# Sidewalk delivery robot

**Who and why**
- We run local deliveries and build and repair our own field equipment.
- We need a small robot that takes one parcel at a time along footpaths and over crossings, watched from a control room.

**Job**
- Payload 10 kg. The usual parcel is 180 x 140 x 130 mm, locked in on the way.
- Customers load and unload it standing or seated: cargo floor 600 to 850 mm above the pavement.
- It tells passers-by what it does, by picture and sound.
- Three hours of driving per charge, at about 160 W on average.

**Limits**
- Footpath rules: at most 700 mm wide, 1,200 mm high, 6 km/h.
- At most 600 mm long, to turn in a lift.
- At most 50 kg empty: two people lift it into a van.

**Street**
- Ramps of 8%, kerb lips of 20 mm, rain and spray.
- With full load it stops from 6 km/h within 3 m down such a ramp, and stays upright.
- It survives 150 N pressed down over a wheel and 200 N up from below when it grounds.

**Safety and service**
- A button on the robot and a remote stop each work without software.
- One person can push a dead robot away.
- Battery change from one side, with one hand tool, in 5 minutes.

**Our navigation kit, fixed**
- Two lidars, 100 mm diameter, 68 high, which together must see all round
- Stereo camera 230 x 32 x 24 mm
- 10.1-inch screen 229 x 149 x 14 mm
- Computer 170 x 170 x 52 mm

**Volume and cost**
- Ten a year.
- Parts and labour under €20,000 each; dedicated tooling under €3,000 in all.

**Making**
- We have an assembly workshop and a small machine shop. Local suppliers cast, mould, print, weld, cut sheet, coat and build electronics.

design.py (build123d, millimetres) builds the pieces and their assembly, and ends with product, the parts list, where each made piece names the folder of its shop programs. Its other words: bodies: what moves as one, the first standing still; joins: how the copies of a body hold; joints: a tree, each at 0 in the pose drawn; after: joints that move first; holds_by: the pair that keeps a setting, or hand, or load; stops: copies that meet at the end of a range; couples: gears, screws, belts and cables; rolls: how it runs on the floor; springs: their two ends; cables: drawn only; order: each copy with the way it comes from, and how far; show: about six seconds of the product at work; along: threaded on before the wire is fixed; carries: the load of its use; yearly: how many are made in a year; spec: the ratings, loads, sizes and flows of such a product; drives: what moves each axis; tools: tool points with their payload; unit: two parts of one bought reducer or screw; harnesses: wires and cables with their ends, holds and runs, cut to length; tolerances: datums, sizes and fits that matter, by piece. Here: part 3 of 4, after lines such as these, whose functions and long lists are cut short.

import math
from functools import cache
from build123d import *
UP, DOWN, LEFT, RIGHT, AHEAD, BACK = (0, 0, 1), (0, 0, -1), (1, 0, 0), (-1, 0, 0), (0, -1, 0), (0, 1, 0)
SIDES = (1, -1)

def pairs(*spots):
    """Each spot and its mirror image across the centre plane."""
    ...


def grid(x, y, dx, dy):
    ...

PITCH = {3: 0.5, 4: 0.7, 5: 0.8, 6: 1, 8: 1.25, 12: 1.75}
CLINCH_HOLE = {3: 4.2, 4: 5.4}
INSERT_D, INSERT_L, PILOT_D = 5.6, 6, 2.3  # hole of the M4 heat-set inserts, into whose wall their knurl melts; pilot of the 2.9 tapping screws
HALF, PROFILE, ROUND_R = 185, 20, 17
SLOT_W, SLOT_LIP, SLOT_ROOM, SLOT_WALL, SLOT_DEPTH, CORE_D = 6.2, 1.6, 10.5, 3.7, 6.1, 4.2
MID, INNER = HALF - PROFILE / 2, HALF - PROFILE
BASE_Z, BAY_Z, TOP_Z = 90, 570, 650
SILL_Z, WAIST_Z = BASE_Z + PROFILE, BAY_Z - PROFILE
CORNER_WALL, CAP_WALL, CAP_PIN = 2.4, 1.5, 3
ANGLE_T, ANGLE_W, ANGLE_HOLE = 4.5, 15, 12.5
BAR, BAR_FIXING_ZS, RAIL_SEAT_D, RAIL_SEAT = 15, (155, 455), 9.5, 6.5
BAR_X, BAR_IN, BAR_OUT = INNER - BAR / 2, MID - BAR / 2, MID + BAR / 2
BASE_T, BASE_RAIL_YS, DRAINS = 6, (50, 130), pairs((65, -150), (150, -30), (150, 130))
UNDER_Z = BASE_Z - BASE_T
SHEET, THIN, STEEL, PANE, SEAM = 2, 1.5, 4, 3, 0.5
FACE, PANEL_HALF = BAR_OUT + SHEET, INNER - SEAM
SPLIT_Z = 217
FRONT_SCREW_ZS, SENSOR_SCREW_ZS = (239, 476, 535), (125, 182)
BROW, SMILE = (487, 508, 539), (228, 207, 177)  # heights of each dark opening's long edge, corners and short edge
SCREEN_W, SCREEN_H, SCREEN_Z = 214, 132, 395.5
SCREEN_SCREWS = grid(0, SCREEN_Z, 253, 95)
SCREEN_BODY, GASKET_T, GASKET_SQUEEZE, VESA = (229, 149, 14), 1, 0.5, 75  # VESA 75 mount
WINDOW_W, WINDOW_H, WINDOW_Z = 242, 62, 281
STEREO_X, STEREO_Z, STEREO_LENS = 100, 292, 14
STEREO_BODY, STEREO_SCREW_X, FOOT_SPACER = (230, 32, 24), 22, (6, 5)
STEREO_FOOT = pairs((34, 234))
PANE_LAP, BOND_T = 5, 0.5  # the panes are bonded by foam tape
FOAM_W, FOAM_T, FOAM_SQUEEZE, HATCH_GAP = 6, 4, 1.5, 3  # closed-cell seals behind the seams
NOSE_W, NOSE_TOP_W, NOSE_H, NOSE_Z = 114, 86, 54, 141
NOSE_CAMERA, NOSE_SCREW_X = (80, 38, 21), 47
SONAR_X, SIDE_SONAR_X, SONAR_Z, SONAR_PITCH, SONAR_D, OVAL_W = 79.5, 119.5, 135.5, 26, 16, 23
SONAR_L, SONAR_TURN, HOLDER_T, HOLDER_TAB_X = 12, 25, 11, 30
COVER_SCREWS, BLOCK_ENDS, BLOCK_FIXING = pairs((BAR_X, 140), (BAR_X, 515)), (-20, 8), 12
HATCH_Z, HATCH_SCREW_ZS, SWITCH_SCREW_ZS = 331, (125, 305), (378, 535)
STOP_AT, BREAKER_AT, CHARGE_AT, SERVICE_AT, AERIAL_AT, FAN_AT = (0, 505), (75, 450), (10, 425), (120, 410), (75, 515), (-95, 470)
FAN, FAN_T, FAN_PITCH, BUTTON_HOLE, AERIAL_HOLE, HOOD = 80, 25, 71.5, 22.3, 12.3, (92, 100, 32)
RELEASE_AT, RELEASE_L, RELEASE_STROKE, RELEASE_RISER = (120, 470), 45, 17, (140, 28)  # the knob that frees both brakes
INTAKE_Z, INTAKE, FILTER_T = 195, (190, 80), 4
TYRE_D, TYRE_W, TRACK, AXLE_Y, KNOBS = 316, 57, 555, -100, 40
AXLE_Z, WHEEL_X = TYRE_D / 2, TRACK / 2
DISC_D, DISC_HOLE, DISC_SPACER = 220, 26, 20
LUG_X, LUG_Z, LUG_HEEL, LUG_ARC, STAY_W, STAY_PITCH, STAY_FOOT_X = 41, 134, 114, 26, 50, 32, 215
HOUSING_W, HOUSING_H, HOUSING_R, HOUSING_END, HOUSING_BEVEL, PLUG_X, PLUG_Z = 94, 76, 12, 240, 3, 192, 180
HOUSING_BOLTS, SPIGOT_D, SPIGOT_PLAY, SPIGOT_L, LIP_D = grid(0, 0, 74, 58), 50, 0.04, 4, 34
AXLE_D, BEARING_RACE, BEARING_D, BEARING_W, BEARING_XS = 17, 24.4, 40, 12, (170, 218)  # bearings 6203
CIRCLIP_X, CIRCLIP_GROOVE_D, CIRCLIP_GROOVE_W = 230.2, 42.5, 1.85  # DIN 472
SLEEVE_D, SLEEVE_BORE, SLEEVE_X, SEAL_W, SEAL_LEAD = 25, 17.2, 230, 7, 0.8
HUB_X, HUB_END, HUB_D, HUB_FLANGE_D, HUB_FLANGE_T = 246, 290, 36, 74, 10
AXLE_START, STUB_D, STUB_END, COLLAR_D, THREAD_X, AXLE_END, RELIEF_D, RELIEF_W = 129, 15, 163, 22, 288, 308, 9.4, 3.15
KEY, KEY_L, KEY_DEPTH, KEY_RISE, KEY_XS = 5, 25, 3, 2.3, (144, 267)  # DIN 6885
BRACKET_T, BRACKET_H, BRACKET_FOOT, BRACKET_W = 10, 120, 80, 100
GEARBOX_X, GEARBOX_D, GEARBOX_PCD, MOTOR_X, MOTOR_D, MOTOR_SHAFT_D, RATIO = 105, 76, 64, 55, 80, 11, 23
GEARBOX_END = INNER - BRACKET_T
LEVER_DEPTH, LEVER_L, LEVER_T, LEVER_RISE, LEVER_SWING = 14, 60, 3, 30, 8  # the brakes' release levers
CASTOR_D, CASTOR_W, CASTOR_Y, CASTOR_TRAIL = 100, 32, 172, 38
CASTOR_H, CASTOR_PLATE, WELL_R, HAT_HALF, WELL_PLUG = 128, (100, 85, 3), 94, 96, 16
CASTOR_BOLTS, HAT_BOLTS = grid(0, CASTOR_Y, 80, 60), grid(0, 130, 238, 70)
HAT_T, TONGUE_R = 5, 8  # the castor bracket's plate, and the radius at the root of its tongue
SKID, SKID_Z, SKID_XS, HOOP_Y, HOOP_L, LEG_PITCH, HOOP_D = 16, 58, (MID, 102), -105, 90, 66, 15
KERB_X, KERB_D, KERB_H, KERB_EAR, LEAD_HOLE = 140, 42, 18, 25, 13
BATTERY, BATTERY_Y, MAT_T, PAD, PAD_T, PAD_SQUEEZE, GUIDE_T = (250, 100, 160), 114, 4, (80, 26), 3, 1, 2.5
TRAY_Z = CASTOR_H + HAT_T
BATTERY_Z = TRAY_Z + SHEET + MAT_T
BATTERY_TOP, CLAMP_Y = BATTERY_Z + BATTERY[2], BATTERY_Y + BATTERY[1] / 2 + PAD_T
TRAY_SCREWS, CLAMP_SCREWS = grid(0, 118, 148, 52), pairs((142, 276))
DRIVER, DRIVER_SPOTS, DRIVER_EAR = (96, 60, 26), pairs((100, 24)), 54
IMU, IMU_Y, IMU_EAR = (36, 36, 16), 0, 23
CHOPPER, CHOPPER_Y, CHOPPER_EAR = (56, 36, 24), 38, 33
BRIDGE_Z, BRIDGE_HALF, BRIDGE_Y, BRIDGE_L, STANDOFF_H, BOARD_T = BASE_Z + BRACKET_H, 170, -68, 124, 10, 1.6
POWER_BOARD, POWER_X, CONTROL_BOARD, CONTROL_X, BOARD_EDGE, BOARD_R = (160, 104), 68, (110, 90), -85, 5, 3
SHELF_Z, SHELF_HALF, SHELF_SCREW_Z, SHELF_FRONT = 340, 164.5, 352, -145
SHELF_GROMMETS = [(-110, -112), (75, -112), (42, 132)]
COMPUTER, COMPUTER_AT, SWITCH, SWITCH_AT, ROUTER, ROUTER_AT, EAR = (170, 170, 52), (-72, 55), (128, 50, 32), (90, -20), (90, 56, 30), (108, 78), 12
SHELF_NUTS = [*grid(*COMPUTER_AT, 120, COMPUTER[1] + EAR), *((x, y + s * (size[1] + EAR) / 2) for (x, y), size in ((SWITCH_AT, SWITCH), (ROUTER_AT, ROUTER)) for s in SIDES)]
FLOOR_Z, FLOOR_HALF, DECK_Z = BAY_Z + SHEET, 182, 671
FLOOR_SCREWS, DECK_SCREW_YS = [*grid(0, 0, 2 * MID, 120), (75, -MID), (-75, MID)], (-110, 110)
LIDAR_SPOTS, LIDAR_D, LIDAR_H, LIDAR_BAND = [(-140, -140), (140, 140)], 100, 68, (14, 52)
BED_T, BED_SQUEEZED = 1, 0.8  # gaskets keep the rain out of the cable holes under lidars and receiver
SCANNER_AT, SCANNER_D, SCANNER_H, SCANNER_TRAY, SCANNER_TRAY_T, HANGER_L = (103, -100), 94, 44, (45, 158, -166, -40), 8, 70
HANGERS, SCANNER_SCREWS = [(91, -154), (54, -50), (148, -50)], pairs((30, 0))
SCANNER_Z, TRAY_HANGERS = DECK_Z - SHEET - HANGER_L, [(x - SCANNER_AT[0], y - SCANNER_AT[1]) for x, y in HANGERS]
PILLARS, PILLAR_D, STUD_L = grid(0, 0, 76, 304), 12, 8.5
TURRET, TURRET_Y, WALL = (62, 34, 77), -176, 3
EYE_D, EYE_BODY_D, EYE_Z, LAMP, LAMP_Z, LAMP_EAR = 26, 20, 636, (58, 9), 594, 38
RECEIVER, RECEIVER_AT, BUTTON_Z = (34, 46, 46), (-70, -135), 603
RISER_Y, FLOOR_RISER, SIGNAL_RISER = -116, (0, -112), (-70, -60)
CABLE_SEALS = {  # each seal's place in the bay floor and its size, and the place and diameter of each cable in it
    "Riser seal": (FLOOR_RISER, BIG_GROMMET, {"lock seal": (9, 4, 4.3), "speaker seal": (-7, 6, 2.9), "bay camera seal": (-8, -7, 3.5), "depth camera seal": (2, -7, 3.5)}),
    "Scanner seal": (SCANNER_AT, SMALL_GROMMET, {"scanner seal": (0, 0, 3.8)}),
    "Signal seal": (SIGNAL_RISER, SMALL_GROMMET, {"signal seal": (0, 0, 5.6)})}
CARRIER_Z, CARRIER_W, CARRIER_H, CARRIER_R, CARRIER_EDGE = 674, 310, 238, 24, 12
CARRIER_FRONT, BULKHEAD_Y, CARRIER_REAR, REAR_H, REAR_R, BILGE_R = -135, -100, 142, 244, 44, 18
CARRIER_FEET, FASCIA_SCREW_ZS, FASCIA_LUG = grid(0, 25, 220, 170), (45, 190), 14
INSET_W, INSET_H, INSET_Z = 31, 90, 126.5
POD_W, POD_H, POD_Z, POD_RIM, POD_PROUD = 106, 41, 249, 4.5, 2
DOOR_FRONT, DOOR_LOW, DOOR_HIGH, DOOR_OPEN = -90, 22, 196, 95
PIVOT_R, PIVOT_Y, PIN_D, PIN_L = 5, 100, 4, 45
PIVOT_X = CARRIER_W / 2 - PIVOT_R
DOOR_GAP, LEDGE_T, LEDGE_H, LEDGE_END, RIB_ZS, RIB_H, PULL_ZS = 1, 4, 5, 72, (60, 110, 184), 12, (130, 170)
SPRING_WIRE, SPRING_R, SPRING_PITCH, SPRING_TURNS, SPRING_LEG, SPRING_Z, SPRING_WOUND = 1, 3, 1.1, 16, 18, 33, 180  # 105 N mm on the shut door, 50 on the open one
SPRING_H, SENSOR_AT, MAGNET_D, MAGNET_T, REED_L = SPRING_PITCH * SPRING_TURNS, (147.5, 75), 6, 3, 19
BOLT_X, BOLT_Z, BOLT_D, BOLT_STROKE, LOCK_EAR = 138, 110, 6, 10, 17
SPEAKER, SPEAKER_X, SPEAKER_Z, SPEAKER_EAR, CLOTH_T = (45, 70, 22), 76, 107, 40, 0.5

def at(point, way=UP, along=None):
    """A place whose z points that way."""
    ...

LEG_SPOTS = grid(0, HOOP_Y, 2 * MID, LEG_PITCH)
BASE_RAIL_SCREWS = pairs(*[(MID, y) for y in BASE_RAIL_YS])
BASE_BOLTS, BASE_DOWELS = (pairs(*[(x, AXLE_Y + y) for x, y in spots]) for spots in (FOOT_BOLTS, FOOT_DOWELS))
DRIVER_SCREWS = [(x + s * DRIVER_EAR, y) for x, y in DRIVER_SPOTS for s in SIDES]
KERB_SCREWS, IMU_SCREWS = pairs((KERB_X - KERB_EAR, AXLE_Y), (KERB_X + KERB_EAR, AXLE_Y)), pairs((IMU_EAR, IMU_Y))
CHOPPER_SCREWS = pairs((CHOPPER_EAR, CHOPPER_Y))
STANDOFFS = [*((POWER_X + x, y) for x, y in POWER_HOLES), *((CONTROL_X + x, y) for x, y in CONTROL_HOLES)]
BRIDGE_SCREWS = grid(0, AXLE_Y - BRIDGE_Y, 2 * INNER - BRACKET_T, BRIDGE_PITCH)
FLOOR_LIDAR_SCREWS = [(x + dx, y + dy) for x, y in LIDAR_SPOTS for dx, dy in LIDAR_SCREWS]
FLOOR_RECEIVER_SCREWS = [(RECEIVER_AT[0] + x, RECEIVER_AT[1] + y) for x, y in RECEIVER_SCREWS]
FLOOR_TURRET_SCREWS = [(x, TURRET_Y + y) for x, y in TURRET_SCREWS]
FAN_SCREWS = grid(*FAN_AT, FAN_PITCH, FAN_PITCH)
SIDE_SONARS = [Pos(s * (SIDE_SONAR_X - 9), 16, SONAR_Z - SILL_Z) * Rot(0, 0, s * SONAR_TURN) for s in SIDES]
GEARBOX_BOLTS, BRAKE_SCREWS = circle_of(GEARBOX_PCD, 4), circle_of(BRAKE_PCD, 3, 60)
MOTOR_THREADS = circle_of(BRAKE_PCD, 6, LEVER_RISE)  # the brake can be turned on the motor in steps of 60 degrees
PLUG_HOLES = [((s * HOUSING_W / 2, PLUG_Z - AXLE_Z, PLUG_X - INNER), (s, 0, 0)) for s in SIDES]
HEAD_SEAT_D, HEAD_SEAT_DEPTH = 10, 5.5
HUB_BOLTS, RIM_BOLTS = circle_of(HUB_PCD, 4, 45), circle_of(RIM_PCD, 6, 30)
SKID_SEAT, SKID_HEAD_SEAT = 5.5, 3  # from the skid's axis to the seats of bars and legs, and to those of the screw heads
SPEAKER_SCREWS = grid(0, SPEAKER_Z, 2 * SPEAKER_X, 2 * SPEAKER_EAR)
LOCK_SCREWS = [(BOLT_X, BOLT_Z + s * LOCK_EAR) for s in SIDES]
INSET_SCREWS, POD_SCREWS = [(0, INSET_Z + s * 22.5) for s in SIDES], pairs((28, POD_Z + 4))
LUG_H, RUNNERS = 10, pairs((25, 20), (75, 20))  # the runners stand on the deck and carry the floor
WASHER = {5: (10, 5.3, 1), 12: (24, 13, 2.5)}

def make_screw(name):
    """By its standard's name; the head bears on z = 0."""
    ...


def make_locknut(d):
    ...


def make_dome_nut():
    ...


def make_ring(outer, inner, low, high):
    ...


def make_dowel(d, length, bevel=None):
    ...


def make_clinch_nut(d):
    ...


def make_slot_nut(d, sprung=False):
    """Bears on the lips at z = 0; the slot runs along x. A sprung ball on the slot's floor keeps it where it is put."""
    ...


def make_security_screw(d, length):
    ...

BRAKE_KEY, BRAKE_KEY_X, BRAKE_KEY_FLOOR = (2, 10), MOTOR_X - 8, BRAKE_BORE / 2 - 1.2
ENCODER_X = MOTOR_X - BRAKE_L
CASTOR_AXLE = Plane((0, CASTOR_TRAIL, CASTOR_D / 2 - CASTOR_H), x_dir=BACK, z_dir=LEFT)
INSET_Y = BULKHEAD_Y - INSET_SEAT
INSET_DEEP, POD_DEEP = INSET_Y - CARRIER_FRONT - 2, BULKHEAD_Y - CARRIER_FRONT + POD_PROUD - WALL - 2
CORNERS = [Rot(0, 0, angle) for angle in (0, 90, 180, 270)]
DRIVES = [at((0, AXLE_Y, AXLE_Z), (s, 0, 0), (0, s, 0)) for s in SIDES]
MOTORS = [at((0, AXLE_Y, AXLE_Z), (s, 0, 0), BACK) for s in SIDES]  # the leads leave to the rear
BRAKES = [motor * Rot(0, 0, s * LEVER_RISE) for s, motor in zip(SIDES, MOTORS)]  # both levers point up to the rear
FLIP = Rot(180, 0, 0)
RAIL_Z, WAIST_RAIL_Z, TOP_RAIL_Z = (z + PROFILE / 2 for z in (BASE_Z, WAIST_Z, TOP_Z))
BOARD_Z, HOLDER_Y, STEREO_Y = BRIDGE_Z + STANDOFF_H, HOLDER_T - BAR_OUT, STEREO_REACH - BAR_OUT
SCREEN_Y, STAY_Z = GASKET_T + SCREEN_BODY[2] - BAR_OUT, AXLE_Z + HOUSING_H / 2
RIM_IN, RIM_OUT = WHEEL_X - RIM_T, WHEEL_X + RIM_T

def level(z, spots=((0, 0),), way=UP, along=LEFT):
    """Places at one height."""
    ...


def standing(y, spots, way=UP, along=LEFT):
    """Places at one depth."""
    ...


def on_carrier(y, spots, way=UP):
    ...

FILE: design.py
def on_rear(spots, out=0):
    return standing(FACE + out, spots, BACK, RIGHT)


def on_axle(x, spots=((0, 0),), way=UP, frames=DRIVES):
    """UP is outward."""
    return [frame * place for frame in frames for place in level(x, spots, way)]


def in_slot(screws, grip):
    """The slot nuts under these screws."""
    return [place * Pos(0, 0, -grip - SLOT_LIP) for place in screws]


def behind(screws, grip):
    """The nuts on these screws."""
    return [place * Pos(0, 0, -grip) * FLIP for place in screws]


TIES = {  # the piece that carries each tie mount, its place, the way it faces and the way the bundle runs
    "main feed": ("Shelf-1", (24, 50, SHELF_Z - SHEET), DOWN, BACK),
    "rear panel": ("Shelf-1", (62, 30, SHELF_Z - SHEET), DOWN, BACK),
    "shelf supply": ("Shelf-1", (40, -70, SHELF_Z), UP, LEFT),
    "right supply": ("Battery tray-1", (0, BATTERY_Y - BATTERY[1] / 2 - SHEET, 235), AHEAD, LEFT),
    "left bus": ("Battery tray-1", (0, BATTERY_Y - BATTERY[1] / 2 - SHEET, 205), AHEAD, LEFT),
    "right brake": ("Bridge-1", (50, -24, BRIDGE_Z), DOWN, LEFT),
    "left kerb": ("Base plate-1", (65, -22, BASE_Z), UP, LEFT),
    "lock tie": ("Bay floor-1", (50, -100, BAY_Z), DOWN, LEFT),
    "front lidar": ("Bay floor-1", (-30, -20, BAY_Z), DOWN, LEFT),
    "aerial tie": ("Bay floor-1", (70, 75, BAY_Z), DOWN, BACK),
    "bulkhead": ("Carrier shell-1", (100, BULKHEAD_Y, 716), AHEAD, (1, 0, 1)),
    "signal floor": ("Bay floor-1", (-10, 70, FLOOR_Z), UP, (1, 2, 0)),
    "signal rear": ("Carrier shell-1", (105, CARRIER_REAR, 765), BACK, (1, 0, 2)),
}
ANGLES = [at((x, s * INNER, WAIST_Z), DOWN, (0, -s, 0)) for x in (MID, -MID) for s in SIDES]
PLACES = {
    "Base plate": level(UNDER_Z),
    "Tall post": [turn * Pos(MID, MID, BASE_Z) for turn in CORNERS[1::2]],
    "Short post": [turn * Pos(MID, MID, BASE_Z) for turn in CORNERS[::2]],
    "Side rail": [at((s * MID, 0, z), UP, BACK) for z in (RAIL_Z, WAIST_RAIL_Z) for s in SIDES],
    "Cross rail": level(WAIST_RAIL_Z, [(0, -MID), (0, MID)]),
    "Sill rail": [Pos(0, -MID, RAIL_Z)],
    "Front bar": level(SILL_Z, pairs((BAR_X, -MID))),
    "Rear bar": level(BASE_Z, pairs((BAR_X, MID)), along=RIGHT),
    "Angle bracket": ANGLES,
    "Top rail": [turn * at((MID, INNER, TOP_RAIL_Z), AHEAD, LEFT) for turn in CORNERS],
    "Corner connector": [turn * Pos(INNER, INNER, TOP_Z) for turn in CORNERS],
    "Corner cap": [turn * Pos(INNER, INNER, TOP_Z) for turn in CORNERS],
    "Bay floor": level(BAY_Z),
    "Top deck": level(DECK_Z),
    "Pillar": level(FLOOR_Z, PILLARS),
    "Cover block": [Pos(s * MID, y, z) for s in SIDES for y, z in COVER_SCREWS],
    "Side cover": [Pos(BAR_OUT, 0, SILL_Z), Pos(-FACE, 0, SILL_Z)],
    "Cover gasket": [Pos(BAR_OUT - FOAM_T, 0, SILL_Z), Pos(-BAR_OUT, 0, SILL_Z)],

    "Drive bracket": [at((s * INNER, AXLE_Y, BASE_Z), UP, (s, 0, 0)) for s in SIDES],
    "Bracket dowel": level(BASE_Z + BRACKET_T, BASE_DOWELS, DOWN),
    **{part: DRIVES for part in ("Gearbox housing", "Gearbox carrier")},
    **{part: MOTORS for part in ("Motor housing", "Motor stator", "Motor rotor")},
    "Brake key": on_axle(BRAKE_KEY_X, [(0, BRAKE_KEY_FLOOR)], frames=MOTORS),
    **{part: on_axle(MOTOR_X, frames=BRAKES) for part in ("Brake plate", "Brake body")},
    "Brake disc": on_axle(MOTOR_X, frames=MOTORS),
    "Brake lever": on_axle(MOTOR_X - LEVER_DEPTH, frames=BRAKES),
    **{part: on_axle(ENCODER_X, frames=MOTORS) for part in ("Encoder body", "Encoder disc")},
    "Axle housing": on_axle(INNER),
    "Axle": on_axle(AXLE_START),
    "Gearbox key": on_axle(KEY_XS[0], [(0, STUB_D / 2 - KEY_DEPTH)]),
    "Hub key": on_axle(KEY_XS[1], [(0, AXLE_D / 2 - KEY_DEPTH)]),
    **{f"{where} bearing {ring} ring": on_axle(x) for where, x in zip(("Inboard", "Outboard"), BEARING_XS) for ring in ("inner", "outer")},
    "Circlip": on_axle(CIRCLIP_X + 0.05),
    "Shaft seal": on_axle(HOUSING_END, way=DOWN),
    "Seal sleeve": on_axle(SLEEVE_X),
    "Hub": [place * Rot(0, 0, 90) for place in on_axle(HUB_X)],
    "Rim half": [place * FLIP for place in on_axle(RIM_IN)],
    "Outer rim half": on_axle(RIM_OUT),
    **{part: on_axle(WHEEL_X) for part in ("Tyre", "Inner tube", "Rim band")},
    "Disc spacer": on_axle(RIM_OUT, RIM_BOLTS[::2]),
    "Wheel disc": on_axle(RIM_OUT + DISC_SPACER),
    "Mudguard stay": [at((s * STAY_FOOT_X, AXLE_Y, STAY_Z), UP, (s, 0, 0)) for s in SIDES],
    "Left mudguard": [Pos(WHEEL_X, AXLE_Y, AXLE_Z)],
    "Right mudguard": [Pos(-WHEEL_X, AXLE_Y, AXLE_Z)],

    "Castor bracket": [Pos(0, CASTOR_Y, BASE_Z)],
    **{part: [Pos(0, CASTOR_Y, CASTOR_H)] for part in ("Castor plate", "Castor fork")},
    "Castor wheel": [Pos(0, CASTOR_Y, CASTOR_H) * CASTOR_AXLE.location],
    "Well plug": level(BASE_Z, pairs((HAT_HALF - HAT_T, CASTOR_Y - WELL_R - 2 + HAT_T))),
    "Guard skid": [at((s * x, HOOP_Y, SKID_Z), (0, -s * out, 0), (s * out, 0, 0)) for s in SIDES for x, out in zip(SKID_XS, SIDES)],
    "Guard bar": [at((s * (SKID_XS[1] + SKID_SEAT), HOOP_Y + end * HOOP_L / 2, SKID_Z), (s, 0, 0)) for s in SIDES for end in SIDES],
    "Guard leg": level(SKID_Z + SKID_SEAT, LEG_SPOTS),
    "Kerb sensor": level(UNDER_Z, pairs((KERB_X, AXLE_Y))),

    "Battery tray": [Pos(0, BATTERY_Y, TRAY_Z)],
    "Battery mat": [Pos(0, BATTERY_Y, TRAY_Z + SHEET)],
    "Battery": [Pos(0, BATTERY_Y, BATTERY_Z)],
    "Battery clamp": [Pos(0, CLAMP_Y, CLAMP_SCREWS[0][1])],
    "Battery guide": [at((s * (BATTERY[0] / 2 + PAD_T), BATTERY_Y, BATTERY_TOP - 70), (-s, 0, 0), BACK) for s in SIDES],
    "Battery pad": [Pos(0, CLAMP_Y - 28, BATTERY_TOP + PAD_T), at((0, CLAMP_Y, CLAMP_SCREWS[0][1]), BACK, LEFT)],
    "Motor driver": level(BASE_Z, DRIVER_SPOTS),
    "Inertial unit": [Pos(0, IMU_Y, BASE_Z)],
    "Brake chopper": [Pos(0, CHOPPER_Y, BASE_Z)],
    "Bridge": [Pos(0, BRIDGE_Y, BRIDGE_Z)],
    "Power board": [Pos(POWER_X, BRIDGE_Y, BOARD_Z)],
    "Control board": [Pos(CONTROL_X, BRIDGE_Y, BOARD_Z)],
    "Shelf": level(SHELF_Z),
    "Computer": level(SHELF_Z, [COMPUTER_AT]),
    "Network switch": level(SHELF_Z, [SWITCH_AT]),
    "Router": level(SHELF_Z, [ROUTER_AT]),
    "Shelf grommet": level(SHELF_Z, SHELF_GROMMETS),
    "Cable tie mount": [at(*place) for _, *place in TIES.values()],
    **{name: level(FLOOR_Z, [spot]) for name, (spot, *_) in CABLE_SEALS.items()},
    "Small grommet": [*level(SHELF_Z, [RELEASE_RISER]), Pos(0, RISER_Y, DECK_Z)],

    "Sensor holder": [Pos(0, -BAR_OUT, SILL_Z)],
    "Front sonar": standing(HOLDER_Y, pairs((SONAR_X, SONAR_Z))),
    "Side sonar": [Pos(0, -BAR_OUT, SILL_Z) * place for place in SIDE_SONARS],
    "Low camera": [Pos(0, HOLDER_Y, NOSE_Z)],
    "Sensor panel": [Pos(0, -BAR_OUT, SILL_Z)],
    "Lower window": [Pos(0, BOND_T - BAR_OUT, SMILE[0])],
    "Lower window tape": [Pos(0, -BAR_OUT, SMILE[0])],
    "Front panel": [Pos(0, -BAR_OUT, SPLIT_Z)],
    "Upper window": [Pos(0, BOND_T - BAR_OUT, BROW[0])],
    "Window tape": [Pos(0, -BAR_OUT, BROW[0])],
    "Seam strip": [Pos(0, y, WAIST_Z + FOAM_SQUEEZE - FOAM_W / 2) for y in (FOAM_T - BAR_OUT, BAR_OUT)],
    "Camera tape": [Pos(0, -BAR_OUT, WINDOW_Z)],
    "Camera window": [Pos(0, BOND_T - BAR_OUT, WINDOW_Z)],
    "Lens gasket": standing(BOND_T + PANE - BAR_OUT, pairs((STEREO_X, STEREO_Z))),
    **{part: [Pos(0, -BAR_OUT, SCREEN_Z)] for part in ("Screen gasket", "Screen bracket")},
    "Screen": [Pos(0, SCREEN_Y, SCREEN_Z)],
    "Screen glass": [Pos(0, GASKET_T - BAR_OUT, SCREEN_Z)],
    "Camera bracket": [Pos(0, -BAR_OUT, STEREO_FOOT[0][1])],
    "Camera spacer": standing(-BAR_OUT, STEREO_FOOT, BACK),
    "Stereo camera": [Pos(0, STEREO_Y, STEREO_Z)],

    "Switch panel": [Pos(0, FACE, HATCH_Z)],
    "Hatch seal": [Pos(0, BAR_OUT, HATCH_Z + SEAM)],
    "Battery door": [Pos(0, FACE, BASE_Z)],
    "Air filter": [Pos(0, BAR_OUT, INTAKE_Z)],
    **{part: on_rear([STOP_AT]) for part in ("Stop button body", "Stop button head", "Stop button contacts")},
    "Stop button nut": on_rear([STOP_AT], -SHEET),
    **{part: on_rear([BREAKER_AT]) for part in ("Main switch body", "Main switch knob", "Main switch nut")},
    **{part: on_rear([RELEASE_AT]) for part in ("Release body", "Release knob")},
    "Release nut": on_rear([RELEASE_AT], -SHEET),
    **{part: on_rear([CHARGE_AT]) for part in ("Charge socket", "Charge nut", "Charge cap")},
    **{part: on_rear([SERVICE_AT]) for part in ("Service socket", "Socket nut", "Socket cap")},
    "Aerial": on_rear([AERIAL_AT]),
    "Aerial nut": behind(on_rear([AERIAL_AT]), SHEET),
    **{part: on_rear([FAN_AT], -SHEET) for part in ("Fan frame", "Fan rotor")},
    "Fan hood": on_rear([FAN_AT]),

    "Lidar gasket": level(FLOOR_Z, LIDAR_SPOTS),
    **{part: level(FLOOR_Z + BED_SQUEEZED, LIDAR_SPOTS) for part in ("Lidar", "Lidar window")},
    "Camera housing": [Pos(0, TURRET_Y, FLOOR_Z)],
    "Bay camera": [Pos(0, TURRET_Y, EYE_Z)],
    "Bay camera lens": [Pos(0, TURRET_Y - 4, EYE_Z)],
    "Lamp": [Pos(0, TURRET_Y, LAMP_Z)],
    "Receiver gasket": level(FLOOR_Z, [RECEIVER_AT]),
    "Stop receiver": level(FLOOR_Z + BED_SQUEEZED, [RECEIVER_AT]),
    "Receiver lamp": [Pos(RECEIVER_AT[0], RECEIVER_AT[1] - RECEIVER[1] / 2, BUTTON_Z)],
    "Tray hanger": level(SCANNER_Z, HANGERS),
    **{part: level(SCANNER_Z, [SCANNER_AT]) for part in ("Scanner tray", "Plane scanner")},

    "Carrier shell": level(CARRIER_Z),
    "Carrier front": [Pos(0, BULKHEAD_Y, CARRIER_Z)],
    "Carrier door": [Pos(PIVOT_X, PIVOT_Y, CARRIER_Z + DOOR_LOW)],
    "Door spring": [Pos(PIVOT_X, PIVOT_Y, CARRIER_Z + SPRING_Z)],
    "Door magnet": on_carrier(DOOR_FRONT + DOOR_GAP + 4, [SENSOR_AT], BACK),
    "Door switch": on_carrier(DOOR_FRONT, [SENSOR_AT], AHEAD),
    "Speaker cloth": on_carrier(CARRIER_FRONT + WALL, pairs((SPEAKER_X, SPEAKER_Z))),
    "Speaker": on_carrier(BULKHEAD_Y, pairs((SPEAKER_X, SPEAKER_Z))),
    "Depth camera": on_carrier(INSET_Y, [(0, INSET_Z)]),
    **{f"Depth camera {part}": on_carrier(INSET_Y - INSET_DEEP, [(0, INSET_Z + z)]) for part, z in (("lamp", 37), ("lens", 18), ("window", -17))},
    "Signal camera": on_carrier(BULKHEAD_Y - WALL, [(0, POD_Z)]),
    "Signal camera lens": on_carrier(BULKHEAD_Y - WALL - POD_DEEP, [(0, POD_Z)]),
    **{part: on_carrier(BULKHEAD_Y, [(BOLT_X, BOLT_Z)]) for part in ("Lock body", "Lock bolt")},
    "Parcel": [Pos(0, 10, CARRIER_Z + WALL)],
}

RAIL_SEATS = level(UNDER_Z, BASE_RAIL_SCREWS, DOWN, BACK)
LEG_SCREWS = level(SKID_Z - SKID_HEAD_SEAT, LEG_SPOTS, DOWN, AHEAD)
BAR_SCREWS = [at((s * (INNER - BAR), y, z), (-s, 0, 0), UP) for s in SIDES for y in (-MID, MID) for z in BAR_FIXING_ZS]
ANGLE_RAIL_SCREWS = [angle * at((ANGLE_HOLE, 0, ANGLE_T), UP, RIGHT) for angle in ANGLES]
ANGLE_POST_SCREWS = [angle * at((ANGLE_T, 0, ANGLE_HOLE), LEFT, DOWN) for angle in ANGLES]
BLOCK_SCREWS = [at((s * MID, math.copysign(INNER - BAR, y), z - BLOCK_FIXING), (0, -y, 0), UP) for s in SIDES for y, z in COVER_SCREWS]
HOLDER_SCREWS = standing(5 - INNER, pairs((HOLDER_TAB_X, RAIL_Z)), BACK)
BAY_SCREWS = [at((x, y, FLOOR_Z), UP, BACK if abs(x) == MID else LEFT) for x, y in FLOOR_SCREWS]
DECK_SCREWS = [at((s * (INNER - SHEET), y, TOP_RAIL_Z), (-s, 0, 0), BACK) for s in SIDES for y in DECK_SCREW_YS]
SHELF_SCREWS = [at((x, s * BAR_OUT, SHELF_SCREW_Z), (0, s, 0)) for x in (BAR_X, -BAR_X) for s in SIDES]
UNIT_SCREWS = level(SHELF_Z + 2, SHELF_NUTS)
CASTOR_SCREWS, HAT_SCREWS = level(CASTOR_H + HAT_T, CASTOR_BOLTS), level(BASE_Z + HAT_T, HAT_BOLTS)
BATTERY_SCREWS = standing(CLAMP_Y + SHEET, CLAMP_SCREWS, BACK)

BEZEL_SCREWS, FOOT_SCREWS = standing(-FACE, SCREEN_SCREWS, AHEAD), standing(-FACE, STEREO_FOOT, AHEAD)
FASCIA_SCREWS = [at((s * CARRIER_W / 2, BULKHEAD_Y - FASCIA_LUG / 2, CARRIER_Z + z), (s, 0, 0)) for s in SIDES for z in FASCIA_SCREW_ZS]
MUDGUARD_INSERTS = [at((s * (WHEEL_X - LUG_X), AXLE_Y + end * STAY_PITCH / 2, AXLE_Z + LUG_Z), (-s, 0, 0)) for s in SIDES for end in SIDES]
BOARD_SPOTS = [(x, BRIDGE_Y + y) for x, y in STANDOFFS]
FASTENERS = {
    "Post screw": ("ISO7380 M5x16", level(UNDER_Z, grid(0, 0, 2 * MID, 2 * MID), DOWN)),
    "Rear bar screw": ("ISO7380 M5x16", level(UNDER_Z, pairs((BAR_X, MID)), DOWN)),
    "Sill screw": ("ISO7380 M5x35", level(UNDER_Z, pairs((BAR_X, -MID)), DOWN)),
    "Rail washer": ("ISO7089 M5", RAIL_SEATS),
    "Rail screw": ("ISO7380 M5x12", [place * Pos(0, 0, WASHER[5][2]) for place in RAIL_SEATS]),
    "Rail nut": ("SLOT M5", in_slot(RAIL_SEATS, BASE_T)),
    "Bar screw": ("ISO4762 M5x20", BAR_SCREWS),
    "Bar nut": ("BALLSLOT M5", in_slot(BAR_SCREWS, BAR)),
    "Cross rail screw": ("ISO4762 M5x25", level(BAY_Z - RAIL_SEAT, grid(0, 0, 2 * BAR_X, 2 * MID))),
    "Angle rail screw": ("ISO7380 M5x10", ANGLE_RAIL_SCREWS),
    "Angle rail nut": ("SLOT M5", in_slot(ANGLE_RAIL_SCREWS, ANGLE_T)),
    "Angle post screw": ("ISO7380 M5x10", ANGLE_POST_SCREWS),
    "Angle post nut": ("BALLSLOT M5", in_slot(ANGLE_POST_SCREWS, ANGLE_T)),
    "Block screw": ("ISO7380 M5x20", BLOCK_SCREWS),
    "Block nut": ("BALLSLOT M5", in_slot(BLOCK_SCREWS, BAR)),
    "Cover screw": ("ISO7380 M4x10", [at((s * FACE, y, z), (s, 0, 0)) for s in SIDES for y, z in COVER_SCREWS]),
    "Floor screw": ("ISO7380 M4x6", BAY_SCREWS),
    "Floor nut": ("SLOT M4", in_slot(BAY_SCREWS, SHEET)),
    "Deck screw": ("ISO7380 M4x6", DECK_SCREWS),
    "Deck nut": ("SLOT M4", in_slot(DECK_SCREWS, SHEET)),
    "Top rail screw": ("ISO7380 M5x12", [turn * place for turn in CORNERS for place in (at((INNER + CORNER_WALL, MID, TOP_RAIL_Z), LEFT), at((MID, INNER + CORNER_WALL, TOP_RAIL_Z), BACK))]),
    "Post top screw": ("ISO7380 M5x12", [turn * Pos(MID, MID, TOP_Z + CORNER_WALL) for turn in CORNERS[1::2]]),
    "Pillar screw": ("ISO7380 M5x10", level(BAY_Z, PILLARS, DOWN)),
    "Dome nut": ("DIN1587 M6", level(DECK_Z, PILLARS)),

    "Bracket screw": ("ISO7380 M8x16", level(UNDER_Z, BASE_BOLTS, DOWN)),
    "Gearbox screw": ("ISO4762 M5x12", on_axle(INNER - HEAD_SEAT_DEPTH, GEARBOX_BOLTS)),
    "Housing screw": ("ISO4762 M6x20", on_axle(GEARBOX_END, HOUSING_BOLTS, DOWN)),
    "Blanking screw": ("ISO7380 M4x6", [place * at(*mouth) for place in on_axle(INNER) for mouth in PLUG_HOLES]),
    "Brake screw": ("ISO4762 M3x40", on_axle(ENCODER_X - 1.5, BRAKE_SCREWS, DOWN, BRAKES)),
    "Axle washer": ("ISO7089 M12", on_axle(HUB_END)),
    "Axle nut": ("ISO7040 M12", on_axle(HUB_END + WASHER[12][2])),
    "Hub screw": ("ISO7380 M6x16", on_axle(RIM_OUT, HUB_BOLTS)),
    "Rim screw": ("ISO7380 M5x12", on_axle(RIM_IN, RIM_BOLTS, DOWN)),
    "Rim nut": ("ISO7040 M5", on_axle(RIM_OUT, RIM_BOLTS[1::2])),
    "Disc screw": ("ISO7380 M5x10", on_axle(RIM_OUT + DISC_SPACER + THIN, RIM_BOLTS[::2])),
    "Stay screw": ("ISO7380 M5x12", level(STAY_Z + STEEL, grid(0, AXLE_Y, 2 * STAY_FOOT_X, STAY_PITCH))),
    "Mudguard insert": ("INSERT M4x6", MUDGUARD_INSERTS),
    "Mudguard screw": ("ISO7380 M4x10", [place * Pos(0, 0, STEEL) for place in MUDGUARD_INSERTS]),
    "Castor screw": ("ISO7380 M8x20", CASTOR_SCREWS),
    "Castor nut": ("ISO7040 M8", behind(CASTOR_SCREWS, HAT_T + CASTOR_PLATE[2])),
    "Castor bracket screw": ("ISO7380 M6x20", HAT_SCREWS),
    "Castor bracket nut": ("ISO7040 M6", behind(HAT_SCREWS, HAT_T + BASE_T)),
    "Guard screw": ("ISO4762 M5x20", [at((s * (x + out * SKID_HEAD_SEAT), HOOP_Y + end * HOOP_L / 2, SKID_Z), (s * out, 0, 0)) for s in SIDES for x, out in zip(SKID_XS, SIDES) for end in SIDES]),
    "Leg screw": ("ISO4762 M5x40", LEG_SCREWS),
    "Leg nut": ("SLOT M5", in_slot(LEG_SCREWS, BASE_Z - SKID_Z + SKID_HEAD_SEAT)),
    "Kerb sensor screw": ("ISO7380 M3x8", level(UNDER_Z - 3, KERB_SCREWS, DOWN)),

    "Tray screw": ("ISO7380 M4x6", level(TRAY_Z + SHEET, TRAY_SCREWS)),
    "Clamp screw": ("ISO7380 M4x8", BATTERY_SCREWS),
    "Clamp nut": ("CLINCH M4", behind(BATTERY_SCREWS, 2 * SHEET)),
    "Driver screw": ("ISO7380 M4x8", level(BASE_Z + 3, DRIVER_SCREWS)),
    "Inertial unit screw": ("ISO7380 M3x8", level(BASE_Z + 3, IMU_SCREWS)),
    "Chopper screw": ("ISO7380 M3x8", level(BASE_Z + 3, CHOPPER_SCREWS)),
    "Bridge screw": ("ISO7380 M5x10", level(BRIDGE_Z + SHEET, [(x, BRIDGE_Y + y) for x, y in BRIDGE_SCREWS])),
    "Board standoff": ("STANDOFF M3x10", level(BRIDGE_Z, BOARD_SPOTS)),
    "Board screw": ("ISO7380 M3x6", level(BOARD_Z + BOARD_T, BOARD_SPOTS)),
    "Shelf screw": ("ISO10642 M4x20", SHELF_SCREWS),
    "Shelf nut": ("CLINCH M4", behind(SHELF_SCREWS, BAR + SHEET)),
    "Unit screw": ("ISO7380 M4x8", UNIT_SCREWS),
    "Unit nut": ("CLINCH M4", behind(UNIT_SCREWS, 2 + SHEET)),

    "Holder screw": ("ISO7380 M5x10", HOLDER_SCREWS),
    "Holder nut": ("SLOT M5", in_slot(HOLDER_SCREWS, 5)),
    "Low camera screw": ("TAPPING 2.9x9.5", standing(HOLDER_Y + 2, pairs((NOSE_SCREW_X, NOSE_Z)), BACK)),
    "Front screw": ("ISO7380 M4x10", standing(-FACE, pairs(*[(BAR_X, z) for z in SENSOR_SCREW_ZS + FRONT_SCREW_ZS]), AHEAD)),
    "Bezel screw": ("ISO7380 M4x8", BEZEL_SCREWS),
    "Bezel nut": ("CLINCH M4", behind(BEZEL_SCREWS, SHEET + THIN)),
    "Screen screw": ("ISO7380 M4x6", standing(SCREEN_Y + THIN, grid(0, SCREEN_Z, VESA, VESA), BACK)),
    "Camera bracket screw": ("ISO7380 M3x12", FOOT_SCREWS),
    "Camera bracket nut": ("CLINCH M3", behind(FOOT_SCREWS, SHEET + FOOT_SPACER[1] + THIN)),
    "Stereo camera screw": ("ISO7380 M4x6", standing(STEREO_Y + THIN, pairs((STEREO_SCREW_X, STEREO_Z)), BACK)),
    "Switch panel screw": ("ISO7380 M4x10", on_rear(pairs(*[(BAR_X, z) for z in SWITCH_SCREW_ZS]))),
    "Battery door screw": ("ISO7380 M4x10", on_rear(pairs(*[(BAR_X, z) for z in HATCH_SCREW_ZS]))),
    "Fan screw": ("ISO4762 M4x35", behind(on_rear(FAN_SCREWS), SHEET + FAN_T)),
    "Hood insert": ("INSERT M4x6", behind(on_rear(FAN_SCREWS), 0)),

    "Lidar screw": ("ISO7380 M5x10", level(BAY_Z, FLOOR_LIDAR_SCREWS, DOWN)),
    "Receiver screw": ("ISO7380 M4x8", level(BAY_Z, FLOOR_RECEIVER_SCREWS, DOWN)),
    "Camera housing screw": ("TAPPING 2.9x9.5", level(BAY_Z, FLOOR_TURRET_SCREWS, DOWN)),
    "Lamp screw": ("TAPPING 2.9x9.5", standing(TURRET_Y - THIN, pairs((LAMP_EAR, LAMP_Z)), AHEAD)),
    "Upper hanger screw": ("ISO7380 M4x8", level(DECK_Z, HANGERS)),
    "Lower hanger screw": ("ISO7380 M4x16", level(SCANNER_Z - SCANNER_TRAY_T, HANGERS, DOWN)),
    "Scanner screw": ("ISO7380 M4x16", level(SCANNER_Z - SCANNER_TRAY_T, [(SCANNER_AT[0] + x, SCANNER_AT[1] + y) for x, y in SCANNER_SCREWS], DOWN)),

    "Carrier screw": ("ISO7380 M4x8", level(DECK_Z - SHEET, CARRIER_FEET, DOWN)),
    "Foot insert": ("INSERT M4x6", level(DECK_Z, CARRIER_FEET, DOWN)),
    "Carrier insert": ("INSERT M4x6", [place * Pos(0, 0, -WALL) for place in FASCIA_SCREWS]),
    "Carrier front screw": ("SECURITY M4x10", FASCIA_SCREWS),
    "Depth camera screw": ("ISO7380 M3x8", on_carrier(INSET_Y + WALL, INSET_SCREWS, BACK)),
    "Signal camera screw": ("ISO7380 M3x8", on_carrier(BULKHEAD_Y, POD_SCREWS, BACK)),
    "Speaker screw": ("TAPPING 2.9x9.5", on_carrier(BULKHEAD_Y - 2, SPEAKER_SCREWS, AHEAD)),
    "Lock screw": ("TAPPING 2.9x9.5", on_carrier(BULKHEAD_Y - 2, LOCK_SCREWS, AHEAD)),
    "Door pin": (f"ISO2338 {PIN_D}x{PIN_L}", [at((PIVOT_X, PIVOT_Y, CARRIER_Z + z - s * (PIN_L - LUG_H)), (0, 0, s)) for z, s in ((DOOR_LOW, -1), (DOOR_HIGH, 1))]),
}
PLACES |= {name: places for name, (_, places) in FASTENERS.items()}


def make_fastener(standard):
    kind, size = standard.split()
    d, *length = map(float, size.lstrip("M").split("x"))
    makers = {"SLOT": make_slot_nut, "BALLSLOT": lambda d: make_slot_nut(d, True), "SECURITY": make_security_screw,
              "CLINCH": make_clinch_nut, "ISO7040": make_locknut, "ISO2338": make_dowel,
              "DIN1587": lambda d: make_dome_nut(), "ISO7089": lambda d: make_ring(*WASHER[d][:2], 0, WASHER[d][2]),
              "INSERT": lambda d, h: make_ring(INSERT_D, d, -h, 0), "STANDOFF": lambda d, h: make_ring(CLINCH_HOLE[d], d, 0, h)}
    return makers[kind](d, *length) if kind in makers else make_screw(standard)


def placed(name, piece=None):
    piece = piece or make_fastener(FASTENERS[name][0])
    return [place * piece for place in PLACES[name]]


def named(*pieces, side=None):
    """The copies of these pieces: all, or those of the left (0) or right (1) side. A copy's own name stands for itself."""
    names = []
    for piece in pieces:
        every = [f"{piece}-{k + 1}" for k in range(len(PLACES.get(piece, ())))]
        half = len(every) // 2
        names += (every if side is None else every[side * half:(side + 1) * half]) or [piece]
    return names


def place_of(copy):
    piece, _, number = copy.rpartition("-")
    return PLACES[piece][int(number) - 1]


def listed(vector):
    return [round(v, 3) + 0.0 for v in vector]


def point_on(copy, *local):
    return listed((place_of(copy) * Pos(*local)).position)


def way_on(copy, local):
    return listed((place_of(copy) * Pos(*local)).position - place_of(copy).position)


# ---------------------------------------------------------------- Order of assembly
def put(way, travel, *pieces, side=None):
    return {"put": named(*pieces, side=side), "from": way, "travel": travel}


def fit(*pieces, side=None, axis=UP, travel=50):
    """Each piece in turn comes along its own axis."""
    steps = []
    for piece in pieces:
        lots = {}
        for copy in named(piece, side=side):
            lots.setdefault(tuple(way_on(copy, axis)), []).append(copy)
        steps += [put(way, travel, *lot) for way, lot in lots.items()]
    return steps


def slide_in(*nuts, side=None):
    """Slot nuts come from the profile's end."""
    return fit(*nuts, side=side, axis=LEFT, travel=TOP_Z - BASE_Z)


def group(name, first, *steps, side=None):
    return {"group": name, "steps": [{"put": named(first, side=side)}, *steps]}


def mounts_on(piece):
    return fit(*(copy for copy, (host, *_) in zip(named("Cable tie mount"), TIES.values()) if host == f"{piece}-1"))


GEAR_MOTOR = ("Gearbox housing", "Gearbox carrier", "Motor housing", "Motor stator", "Motor rotor")
BRAKE = ("Brake plate", "Brake body", "Brake disc", "Brake lever")


def drive_steps(side, hand):
    out, inward = (SIDES[side], 0, 0), (-SIDES[side], 0, 0)
    return [
        group(f"{hand} axle", "Axle",
              put(inward, 60, "Inboard bearing inner ring", "Inboard bearing outer ring", side=side),
              put(out, 100, "Outboard bearing inner ring", "Outboard bearing outer ring", side=side),
              put(UP, 20, "Gearbox key", side=side), side=side),
        group(f"{hand} axle box", "Axle housing", put(out, 120, f"@{hand} axle"),
              *(put(out, 90, piece, side=side) for piece in ("Circlip", "Shaft seal", "Seal sleeve")), side=side),
        group(f"{hand} drive", "Drive bracket", *fit("Bracket dowel", side=side), put(inward, 100, *GEAR_MOTOR, side=side), *fit("Gearbox screw", side=side),
              put(out, 60, f"@{hand} axle box"), *fit("Housing screw", side=side, travel=130), *fit("Brake key", side=side, axis=BACK),
              put(inward, 60, *BRAKE, side=side), put(inward, 30, "Encoder body", "Encoder disc", side=side), *fit("Brake screw", side=side), side=side),
        put(UP, 600, f"@{hand} drive"), *fit("Bracket screw", side=side)]


def guard_steps(side, hand):
    outer, inner = named("Guard skid", side=side)
    inward = (-SIDES[side], 0, 0)
    return [group(f"{hand} guard", outer, put(inward, 30, "Guard bar", side=side), put(inward, 30, inner), *fit("Guard screw", side=side), put(UP, 30, "Guard leg", side=side)),
            put(DOWN, 60, f"@{hand} guard"), *fit("Leg screw", side=side)]


def flank_steps(side, hand):
    rail = f"Side rail-{side + 3}"
    return [group(f"{hand} rail", rail, *slide_in(f"Floor nut-{2 * side + 2}", f"Floor nut-{2 * side + 1}"), *slide_in("Angle rail nut", side=side),
                  put(DOWN, 30, "Angle bracket", side=side), *fit("Angle rail screw", side=side)),
            put(UP, 130, f"@{hand} rail"), *fit("Angle post screw", side=side)]


def wheel_steps(side, hand):
    out, inward = (SIDES[side], 0, 0), (-SIDES[side], 0, 0)
    return [
        group(f"{hand} cover", "Side cover", put(inward, 20, "Cover gasket", side=side), side=side),
        put(out, 150, f"@{hand} cover"), *fit("Cover screw", "Blanking screw", side=side),
        put(UP, 60, "Hub key", side=side), put(out, 70, "Hub", side=side), *fit("Axle washer", "Axle nut", side=side),
        group(f"{hand} tyre", "Tyre", put(out, 70, "Inner tube", side=side), put(out, 70, "Rim band", side=side), side=side),
        group(f"{hand} wheel", "Rim half", put(out, 70, f"@{hand} tyre"), put(out, 50, "Outer rim half", side=side), *fit("Rim screw", "Rim nut", "Disc spacer", side=side), side=side),
        put(out, 80, f"@{hand} wheel"), *fit("Hub screw", "Wheel disc", "Disc screw", side=side),
        group(f"{hand} mudguard", f"{hand.title()} mudguard", *fit("Mudguard insert", side=side), put(DOWN, 40, "Mudguard stay", side=side), *fit("Mudguard screw", side=side)),
        put(UP, 150, f"@{hand} mudguard"), *fit("Stay screw", side=side)]


HANDS = ("left", "right")


def both(steps):
    return [step for side, hand in enumerate(HANDS) for step in steps(side, hand)]


ORDER = [
    {"put": ["Base plate-1"]}, *mounts_on("Base plate"),
    put(UP, 30, "Side rail-1", "Side rail-2"), *slide_in("Rail nut", "Leg nut"), *fit("Rail washer", "Rail screw"),
    group("sill", "Sill rail", *slide_in("Holder nut")), put(UP, 30, "@sill"),
    put(UP, 40, "Tall post", "Short post"), *fit("Post screw"), *slide_in("Bar nut", "Block nut", "Angle post nut"),
    put(UP, 580, "Front bar", "Rear bar"), *fit("Sill screw", "Rear bar screw", "Bar screw"), put(UP, 580, "Cover block"), *fit("Block screw"),

    group("castor", "Castor bracket", put(DOWN, 60, "Castor plate", "Castor fork", "Castor wheel"), *fit("Castor screw"), *fit("Castor nut", travel=20)),
    put(BACK, 250, "@castor"), *fit("Castor bracket screw", "Castor bracket nut"), put(UP, 60, "Well plug"),
    group("tray", "Battery tray", *mounts_on("Battery tray"), *fit("Clamp nut"), put(UP, 170, "Battery mat"), put(UP, 100, "Battery guide")), put(UP, 540, "@tray"), *fit("Tray screw"),
    group("low sensors", "Sensor holder", *fit("Front sonar", "Side sonar", "Low camera", axis=BACK), *fit("Low camera screw")),
    put(UP, 570, "@low sensors"), *fit("Holder screw"),

    *both(drive_steps),
    put(UP, 570, "Motor driver", "Inertial unit", "Brake chopper"), *fit("Driver screw", "Inertial unit screw", "Chopper screw"),
    put(DOWN, 40, "Kerb sensor"), *fit("Kerb sensor screw"), *both(guard_steps),
    group("bridge", "Bridge", *mounts_on("Bridge"), put(DOWN, 20, "Board standoff"), put(UP, 30, "Power board", "Control board"), *fit("Board screw")),
    put(UP, 460, "@bridge"), *fit("Bridge screw"),
    group("shelf", "Shelf", *mounts_on("Shelf"), *fit("Shelf nut", "Unit nut", "Shelf grommet"), put(UP, 20, "Small grommet-1"), put(UP, 40, "Computer", "Network switch", "Router"), *fit("Unit screw")),
    put(UP, 340, "@shelf"), *fit("Shelf screw"),

    *both(flank_steps),
    *(step for k in (1, 2) for step in (group(f"cross rail {k}", f"Cross rail-{k}", *slide_in(f"Floor nut-{k + 4}")), put(UP, 110, f"@cross rail {k}"))),
    *fit("Cross rail screw"),

    group("bay camera", "Camera housing", put(AHEAD, 40, "Bay camera", "Bay camera lens"), put(AHEAD, 20, "Lamp"), *fit("Lamp screw")),
    group("bay", "Bay floor", *mounts_on("Bay floor"), put(UP, 20, "Lidar gasket", "Receiver gasket"),
          put(UP, 20, "Lidar", "Lidar window"), put(UP, 20, "Stop receiver", "Receiver lamp"),
          put(UP, 20, "@bay camera"), put(UP, 20, "Pillar"), *fit("Lidar screw", "Receiver screw", "Camera housing screw", "Pillar screw")),
    put(UP, 100, "@bay"), *fit("Floor screw"),

    group("carrier front", "Carrier front", put(BACK, 50, "Speaker cloth"), put(AHEAD, 50, "Signal camera", "Signal camera lens"),
          put(AHEAD, 50, "Depth camera", "Depth camera lamp", "Depth camera lens", "Depth camera window"), *fit("Signal camera screw", "Depth camera screw")),
    group("door", "Carrier door", put(AHEAD, 20, "Door magnet"), put(RIGHT, 30, "Door spring")),
    group("carrier", "Carrier shell", *mounts_on("Carrier shell"), *fit("Foot insert", "Carrier insert"),
          {"put": ["Parcel-1"], "path": [(0, 0, 30), (2 * HALF, 0, 0)]},  # the sender loads it through the open door of the finished robot
          {**put(LEFT, 60, "@door"), "turn": {"at": point_on("Carrier door-1"), "axis": UP, "angle": 90}}, *fit("Door pin", travel=80),
          put(AHEAD, 30, "Speaker", "Door switch"), put(AHEAD, 40, "Lock body", "Lock bolt"), *fit("Speaker screw", "Lock screw"),
          put(AHEAD, 80, "@carrier front"), *fit("Carrier front screw")),
    group("scanner", "Scanner tray", put(UP, 20, "Plane scanner"), *fit("Scanner screw")),
    group("deck", "Top deck", *fit("Small grommet-2"), *fit("Top rail", axis=LEFT), *slide_in("Deck nut"), *fit("Deck screw"), put(UP, 30, "Corner connector"), *fit("Top rail screw"),
          put(DOWN, 30, "Tray hanger"), *fit("Upper hanger screw"), put(UP, 30, "@carrier"), *fit("Carrier screw"), put(DOWN, 60, "@scanner"), *fit("Lower hanger screw")),
    put(UP, 110, "@deck"), put(DOWN, 20, *CABLE_SEALS), *fit("Post top screw", "Dome nut"), *fit("Corner cap", axis=(1, 1, 1)),

    group("screen", "Screen bracket", *fit("Bezel nut"), put(AHEAD, 30, "Screen", "Screen glass"), *fit("Screen screw")),
    group("stereo camera", "Camera bracket", *fit("Camera bracket nut"), put(AHEAD, 40, "Stereo camera"), *fit("Stereo camera screw")),
    group("front panel", "Front panel", put(BACK, 20, "Window tape", "Lower window tape", "Camera tape", "Seam strip-1"), put(AHEAD, 20, "Sensor panel"),
          put(BACK, 20, "Upper window", "Lower window", "Camera window", "Screen gasket"), put(BACK, 20, "Lens gasket", "Camera spacer"),
          put(BACK, 30, "@screen"), put(BACK, 30, "@stereo camera"), *fit("Bezel screw", "Camera bracket screw")),
    put(AHEAD, 60, "@front panel"), *fit("Front screw"),

    group("fan hood", "Fan hood", *fit("Hood insert")),
    group("switch panel", "Switch panel", put(AHEAD, 20, "Seam strip-2"), put(DOWN, 20, "Hatch seal"),
          put(BACK, 30, "Stop button body", "Stop button head"), put(AHEAD, 30, "Stop button nut"), put(AHEAD, 30, "Stop button contacts"),
          put(BACK, 60, "Release body", "Release knob"), put(AHEAD, 60, "Release nut"),
          put(AHEAD, 40, "Main switch body", "Main switch knob"), put(AHEAD, 30, "Charge socket", "Service socket"),
          *fit("Main switch nut", "Charge nut", "Charge cap", "Socket nut", "Socket cap", "Aerial", "Aerial nut"),
          put(BACK, 30, "@fan hood"), put(AHEAD, 30, "Fan frame", "Fan rotor"), *fit("Fan screw")),
    put(BACK, 70, "@switch panel"), *fit("Switch panel screw"),
    # The pack goes in and is plugged when every other lead is fast.
    put(BACK, 150, "Battery"), group("clamp", "Battery clamp", put(AHEAD, 60, "Battery pad")), put(BACK, 80, "@clamp"), *fit("Clamp screw"),
    group("battery door", "Battery door", put(AHEAD, 20, "Air filter")), {"put": ["@battery door"], "path": [(0, 9, 0), (0, 0, 8), (0, 100, 0)]}, *fit("Battery door screw"),
    *both(wheel_steps),
]

# ---------------------------------------------------------------- Materials and bought units
EXTRUDED, BAR_STOCK, SHEET_STOCK = "aluminium 6063-T6", "aluminium 6061-T6", "aluminium 5052-H32"
WHITE, IVORY, BLACK, BLACK_ANODISED, BLACK_PLASTIC, SMOKED = "#e4e7e4 paint", "#dedcd3 paint", "black paint", "black anodised", "black plastic", "#07080a plastic"
MADE = {  # material, finish
    **dict.fromkeys(("Tall post", "Short post", "Top rail", "Side rail", "Cross rail", "Sill rail"), (EXTRUDED, "aluminium")),
    **dict.fromkeys(("Base plate", "Front bar", "Rear bar", "Cover block", "Pillar", "Guard skid"), (BAR_STOCK, BLACK_ANODISED)),
    **dict.fromkeys(("Drive bracket", "Axle housing", "Hub", "Guard bar", "Guard leg"), (BAR_STOCK, "aluminium")),
    **dict.fromkeys(("Battery tray", "Battery clamp", "Bridge", "Shelf", "Screen bracket", "Camera bracket", "Rim half", "Outer rim half"), (SHEET_STOCK, "aluminium")),
    **dict.fromkeys(("Front panel", "Sensor panel", "Switch panel", "Battery door", "Side cover", "Wheel disc"), (SHEET_STOCK, WHITE)),
    **dict.fromkeys(("Bay floor", "Top deck"), (SHEET_STOCK, BLACK_ANODISED)),
    **dict.fromkeys(("Castor bracket", "Mudguard stay"), ("mild steel S235", BLACK)),
    "Axle": ("alloy steel 42CrMo4", "zinc steel"),
    "Seal sleeve": ("stainless steel 420", "stainless steel"),
    **dict.fromkeys(("Left mudguard", "Right mudguard"), ("PA12", "#232326 plastic")),
    **dict.fromkeys(("Sensor holder", "Camera housing", "Fan hood"), ("PA12", BLACK_PLASTIC)),
    **dict.fromkeys(("Carrier shell", "Carrier front", "Carrier door"), ("PA12", IVORY)),
    **dict.fromkeys(("Upper window", "Lower window", "Camera window"), ("acrylic", SMOKED)),
    "Scanner tray": ("acetal (POM)", "#d9d7cc plastic"),
    "Battery guide": ("ABS", BLACK_PLASTIC),
    "Door spring": ("spring steel", "zinc steel"),
    **dict.fromkeys(("Battery mat", "Lidar gasket", "Receiver gasket"), ("rubber EPDM", "black rubber")),
    **dict.fromkeys(("Battery pad", "Well plug", "Window tape", "Lower window tape", "Camera tape", "Screen gasket", "Lens gasket", "Cover gasket", "Seam strip", "Air filter"), ("foam", "black foam")),
    "Speaker cloth": ("fabric", "black fabric"),
    **dict.fromkeys(("Power board", "Control board"), ("FR4", "green plastic")),
}


def thread(d, start, end, male=False, pitch=None):
    return {"male": male, "d": d, "pitch": pitch or PITCH[d], "from": start, "to": end}


def holes_up(d, spots, low, high):
    return [thread(d, (x, y, low), (x, y, high)) for x, y in spots]


def holes_in_back(d, spots, height=0):
    return [thread(d, (x, 0, z - height), (x, -7, z - height)) for x, z in spots]


def unit(name, parts):
    """A bought unit; each part has its material, finish and grams, and perhaps threads."""
    return {part: {"bought": name, **dict(zip(("material", "finish", "grams", "threads"), data))} for part, data in parts.items()}


def fastener_entry(name, standard):
    kind, size = standard.split()
    if kind in ("SLOT", "BALLSLOT"):
        title, grams = ("hammer nut", 1) if kind == "SLOT" else ("T-slot nut with sprung ball", 2.7)
        return {"bought": f"{title} for profile 20, slot 6, {size}, steel", "material": "steel", "finish": "zinc steel", "grams": grams, "threads": holes_up(int(size[1]), [(0, 0)], 1.3, -3.1)}
    if kind == "INSERT":
        return {"bought": f"knurled heat-set insert {size} for a {INSERT_D} hole, brass", "material": "brass", "finish": "brass", "grams": 0.7, "threads": holes_up(4, [(0, 0)], 0, -INSERT_L)}
    if kind == "SECURITY":
        return {"bought": f"button head security screw {size}, hexagon socket with pin, A2", "material": "stainless steel 304", "finish": "stainless steel", "grams": 1.4, "lock": "nylon patch",
                "threads": [thread(4, (0, 0, 0), (0, 0, -10), True)]}
    black = ("Front screw", "Bezel screw", "Switch panel screw", "Battery door screw", "Axle nut", "Guard screw", "Leg screw", "Floor screw", "Upper hanger screw", "Blanking screw")
    patched = ("Scanner screw", "Receiver screw", "Signal camera screw", "Board screw", "Battery door screw", "Clamp screw")  # in plastics that liquid lock cracks, on boards, or often undone
    return {"bought": standard, "finish": "blackened steel" if name in black else "zinc steel",
            **({"lock": "nylon patch" if name in patched else "thread lock"} if standard.startswith(("ISO7380", "ISO4762", "ISO10642")) else {})}


ALU, STEEL_PART, DARK_ALU, DARK_ABS, LENS = ("aluminium", "aluminium"), ("steel", "steel"), ("aluminium", BLACK), ("ABS", BLACK_PLASTIC), ("glass", "#10161c plastic")
BOUGHT = {
    **unit("die-cast angle bracket for profile 20", {"Angle bracket": (*ALU, 7)}),
    **unit("three-way corner connector with round cap for profile 20", {"Corner connector": ("zinc", BLACK, 13), "Corner cap": ("PA6", BLACK_PLASTIC, 1)}),
    **unit("brushless gear motor 24 V 250 W 2400 rpm with Hall sensors and planetary gearbox 23:1, floating hollow output 15", {
        "Gearbox housing": (*STEEL_PART, 620, holes_up(5, GEARBOX_BOLTS, GEARBOX_END, GEARBOX_END - 10)), "Gearbox carrier": (*STEEL_PART, 380),
        "Motor housing": (*DARK_ALU, 320, holes_up(3, MOTOR_THREADS, MOTOR_X, MOTOR_X + 9)), "Motor stator": ("steel", "copper", 440), "Motor rotor": (*STEEL_PART, 345)}),
    **unit("spring-applied stopping brake 0.25 N m, 24 V 7 W, bore 8, with friction plate and release lever", {
        "Brake plate": (*STEEL_PART, 34), "Brake body": ("steel", "zinc steel", 370), "Brake disc": ("steel", "dark grey paint", 30), "Brake lever": ("steel", "zinc steel", 20)}),
    **unit("turn-to-lock pull knob 22 mm with Bowden cable, stroke 17, position switch 1 NC, IP65", {
        "Release body": ("PA6", BLACK_PLASTIC, 22, [thread(22, (0, 0, -0.5), (0, 0, -13), True, 1.5)]), "Release knob": ("PA6", "yellow plastic", 14),
        "Release nut": ("PA6", BLACK_PLASTIC, 4, [thread(22, (0, 0, 0), (0, 0, -6), pitch=1.5)])}),
    **unit("brake chopper with 10 ohm resistor, switches at 29.7 V", {"Brake chopper": (*DARK_ALU, 90)}),
    **unit("incremental encoder 5 V, 500 pulses, bore 8", {"Encoder body": (*DARK_ABS, 18), "Encoder disc": (*ALU, 5)}),
    **unit("grooved pin 6 x 16, ISO 8740", {"Bracket dowel": ("steel", "zinc steel", 3.5)}),
    **unit("parallel key 2 x 2 x 10, DIN 6885 form A", {"Brake key": (*STEEL_PART, 0.3)}),
    **unit("parallel key 5 x 5 x 25, DIN 6885 form A", dict.fromkeys(("Gearbox key", "Hub key"), (*STEEL_PART, 4.7))),
    **{f"{where} bearing {ring} ring": {"bought": "BEARING 6203"} for where in ("Inboard", "Outboard") for ring in ("inner", "outer")},
    **unit("bore circlip DIN 472 40 x 1.75, groove 42.5 x 1.85", {"Circlip": ("spring steel", "blackened steel", 5)}),
    **unit("rotary shaft seal 25 x 40 x 7, type AS, nbr", {"Shaft seal": ("rubber", "black rubber", 11.8)}),
    **unit("pneumatic tyre 12 1/2 x 2 1/4, block tread", {"Tyre": ("rubber", "black rubber", 480)}),
    **unit("inner tube 12 1/2 x 2 1/4, butyl, bent valve", {"Inner tube": ("rubber", "black rubber", 110)}),
    **unit("rubber rim band 203 x 29", {"Rim band": ("rubber", "black rubber", 32)}),
    **unit("hexagon spacer M5 x 20, tapped through, nickel-plated brass", {"Disc spacer": ("brass", "nickel", 6.8, holes_up(5, [(0, 0)], 0, DISC_SPACER))}),
    **unit("hexagon spacer M4 x 70, tapped through, brass", {"Tray hanger": ("brass", "brass", 20, holes_up(4, [(0, 0)], 0, HANGER_L))}),
    **unit("aluminium round spacer M3 x 5, plain, outside 6", {"Camera spacer": (*ALU, 0.3)}),
    **unit("swivel plate castor with 100 x 32 rubber wheel and sealed races, 70 kg", {"Castor plate": ("steel", "zinc steel", 295), "Castor fork": ("steel", "zinc steel", 304), "Castor wheel": ("rubber", "black rubber", 208)}),
    **unit("side-looking time-of-flight kerb sensor 5 V 0.5 W, IP65", {"Kerb sensor": (*DARK_ABS, 25)}),
    **unit("LiFePO4 battery pack 25.6 V 20 Ah, 40 A, 60 A for 10 s, with protection board, fuse and thermistor, and a charge port with its own 7.5 A fuse and blocking diode", {
        "Battery": ("ABS", "#1f3f7a plastic", 4800)}),
    **unit("brushless motor driver 24 V, 15 A, 30 A peak, CAN, enable input", {"Motor driver": (*DARK_ALU, 190)}),
    **unit("inertial measurement unit 5 V 0.3 W", {"Inertial unit": ("aluminium", "#c8641e paint", 35)}),
    **unit("fanless computer 9 to 36 V 45 W with audio amplifier", {"Computer": (*DARK_ALU, 1400)}),
    **unit("Ethernet switch, 6 ports with PoE, 12 to 36 V 35 W", {"Network switch": ("steel", "dark grey paint", 280)}),
    **unit("cellular router 9 to 30 V 5 W", {"Router": (*ALU, 150)}),
    **unit("rubber grommet for a 40 mm hole, 40 x 32, 2 mm panel", {"Shelf grommet": ("rubber", "black rubber", 6.9)}),
    **unit("split sealing grommet for a 40 mm hole, four cables, EPDM, IP65", {"Riser seal": ("rubber", "black rubber", 10)}),
    **unit("split sealing grommet for a 25 mm hole, one cable, EPDM, IP65", dict.fromkeys(("Scanner seal", "Signal seal"), ("rubber", "black rubber", 4))),
    **unit("rubber grommet for a 25 mm hole, 25 x 19, 2 mm panel", {"Small grommet": ("rubber", "black rubber", 3)}),
    **unit("self-adhesive edge seal for 2 mm sheet, EPDM foam", {"Hatch seal": ("foam", "black foam", 2)}),
    **unit("self-adhesive cable tie mount 19 x 19", {"Cable tie mount": ("PA6", BLACK_PLASTIC, 0.8)}),
    **unit("twin ultrasonic ranger 5 V 0.1 W", {"Front sonar": ("aluminium", "#6d6f70 paint", 9)}),
    **unit("twin ultrasonic ranger 5 V 0.1 W, black", {"Side sonar": (*DARK_ALU, 9)}),
    **unit("short-range depth camera, USB, 5 V 2 W", {"Low camera": ("aluminium", "#303234 paint", 85)}),
    **unit("stereo camera, base 200, USB, 5 V 2 W", {"Stereo camera": (*DARK_ALU, 200, holes_in_back(4, pairs((STEREO_SCREW_X, 0))))}),
    **unit("10.1 inch screen, HDMI, 12 V 8 W, VESA 75", {"Screen": ("steel", BLACK, 420, holes_in_back(4, grid(0, 0, VESA, VESA))), "Screen glass": ("glass", "#b9bfdc plastic", 130)}),
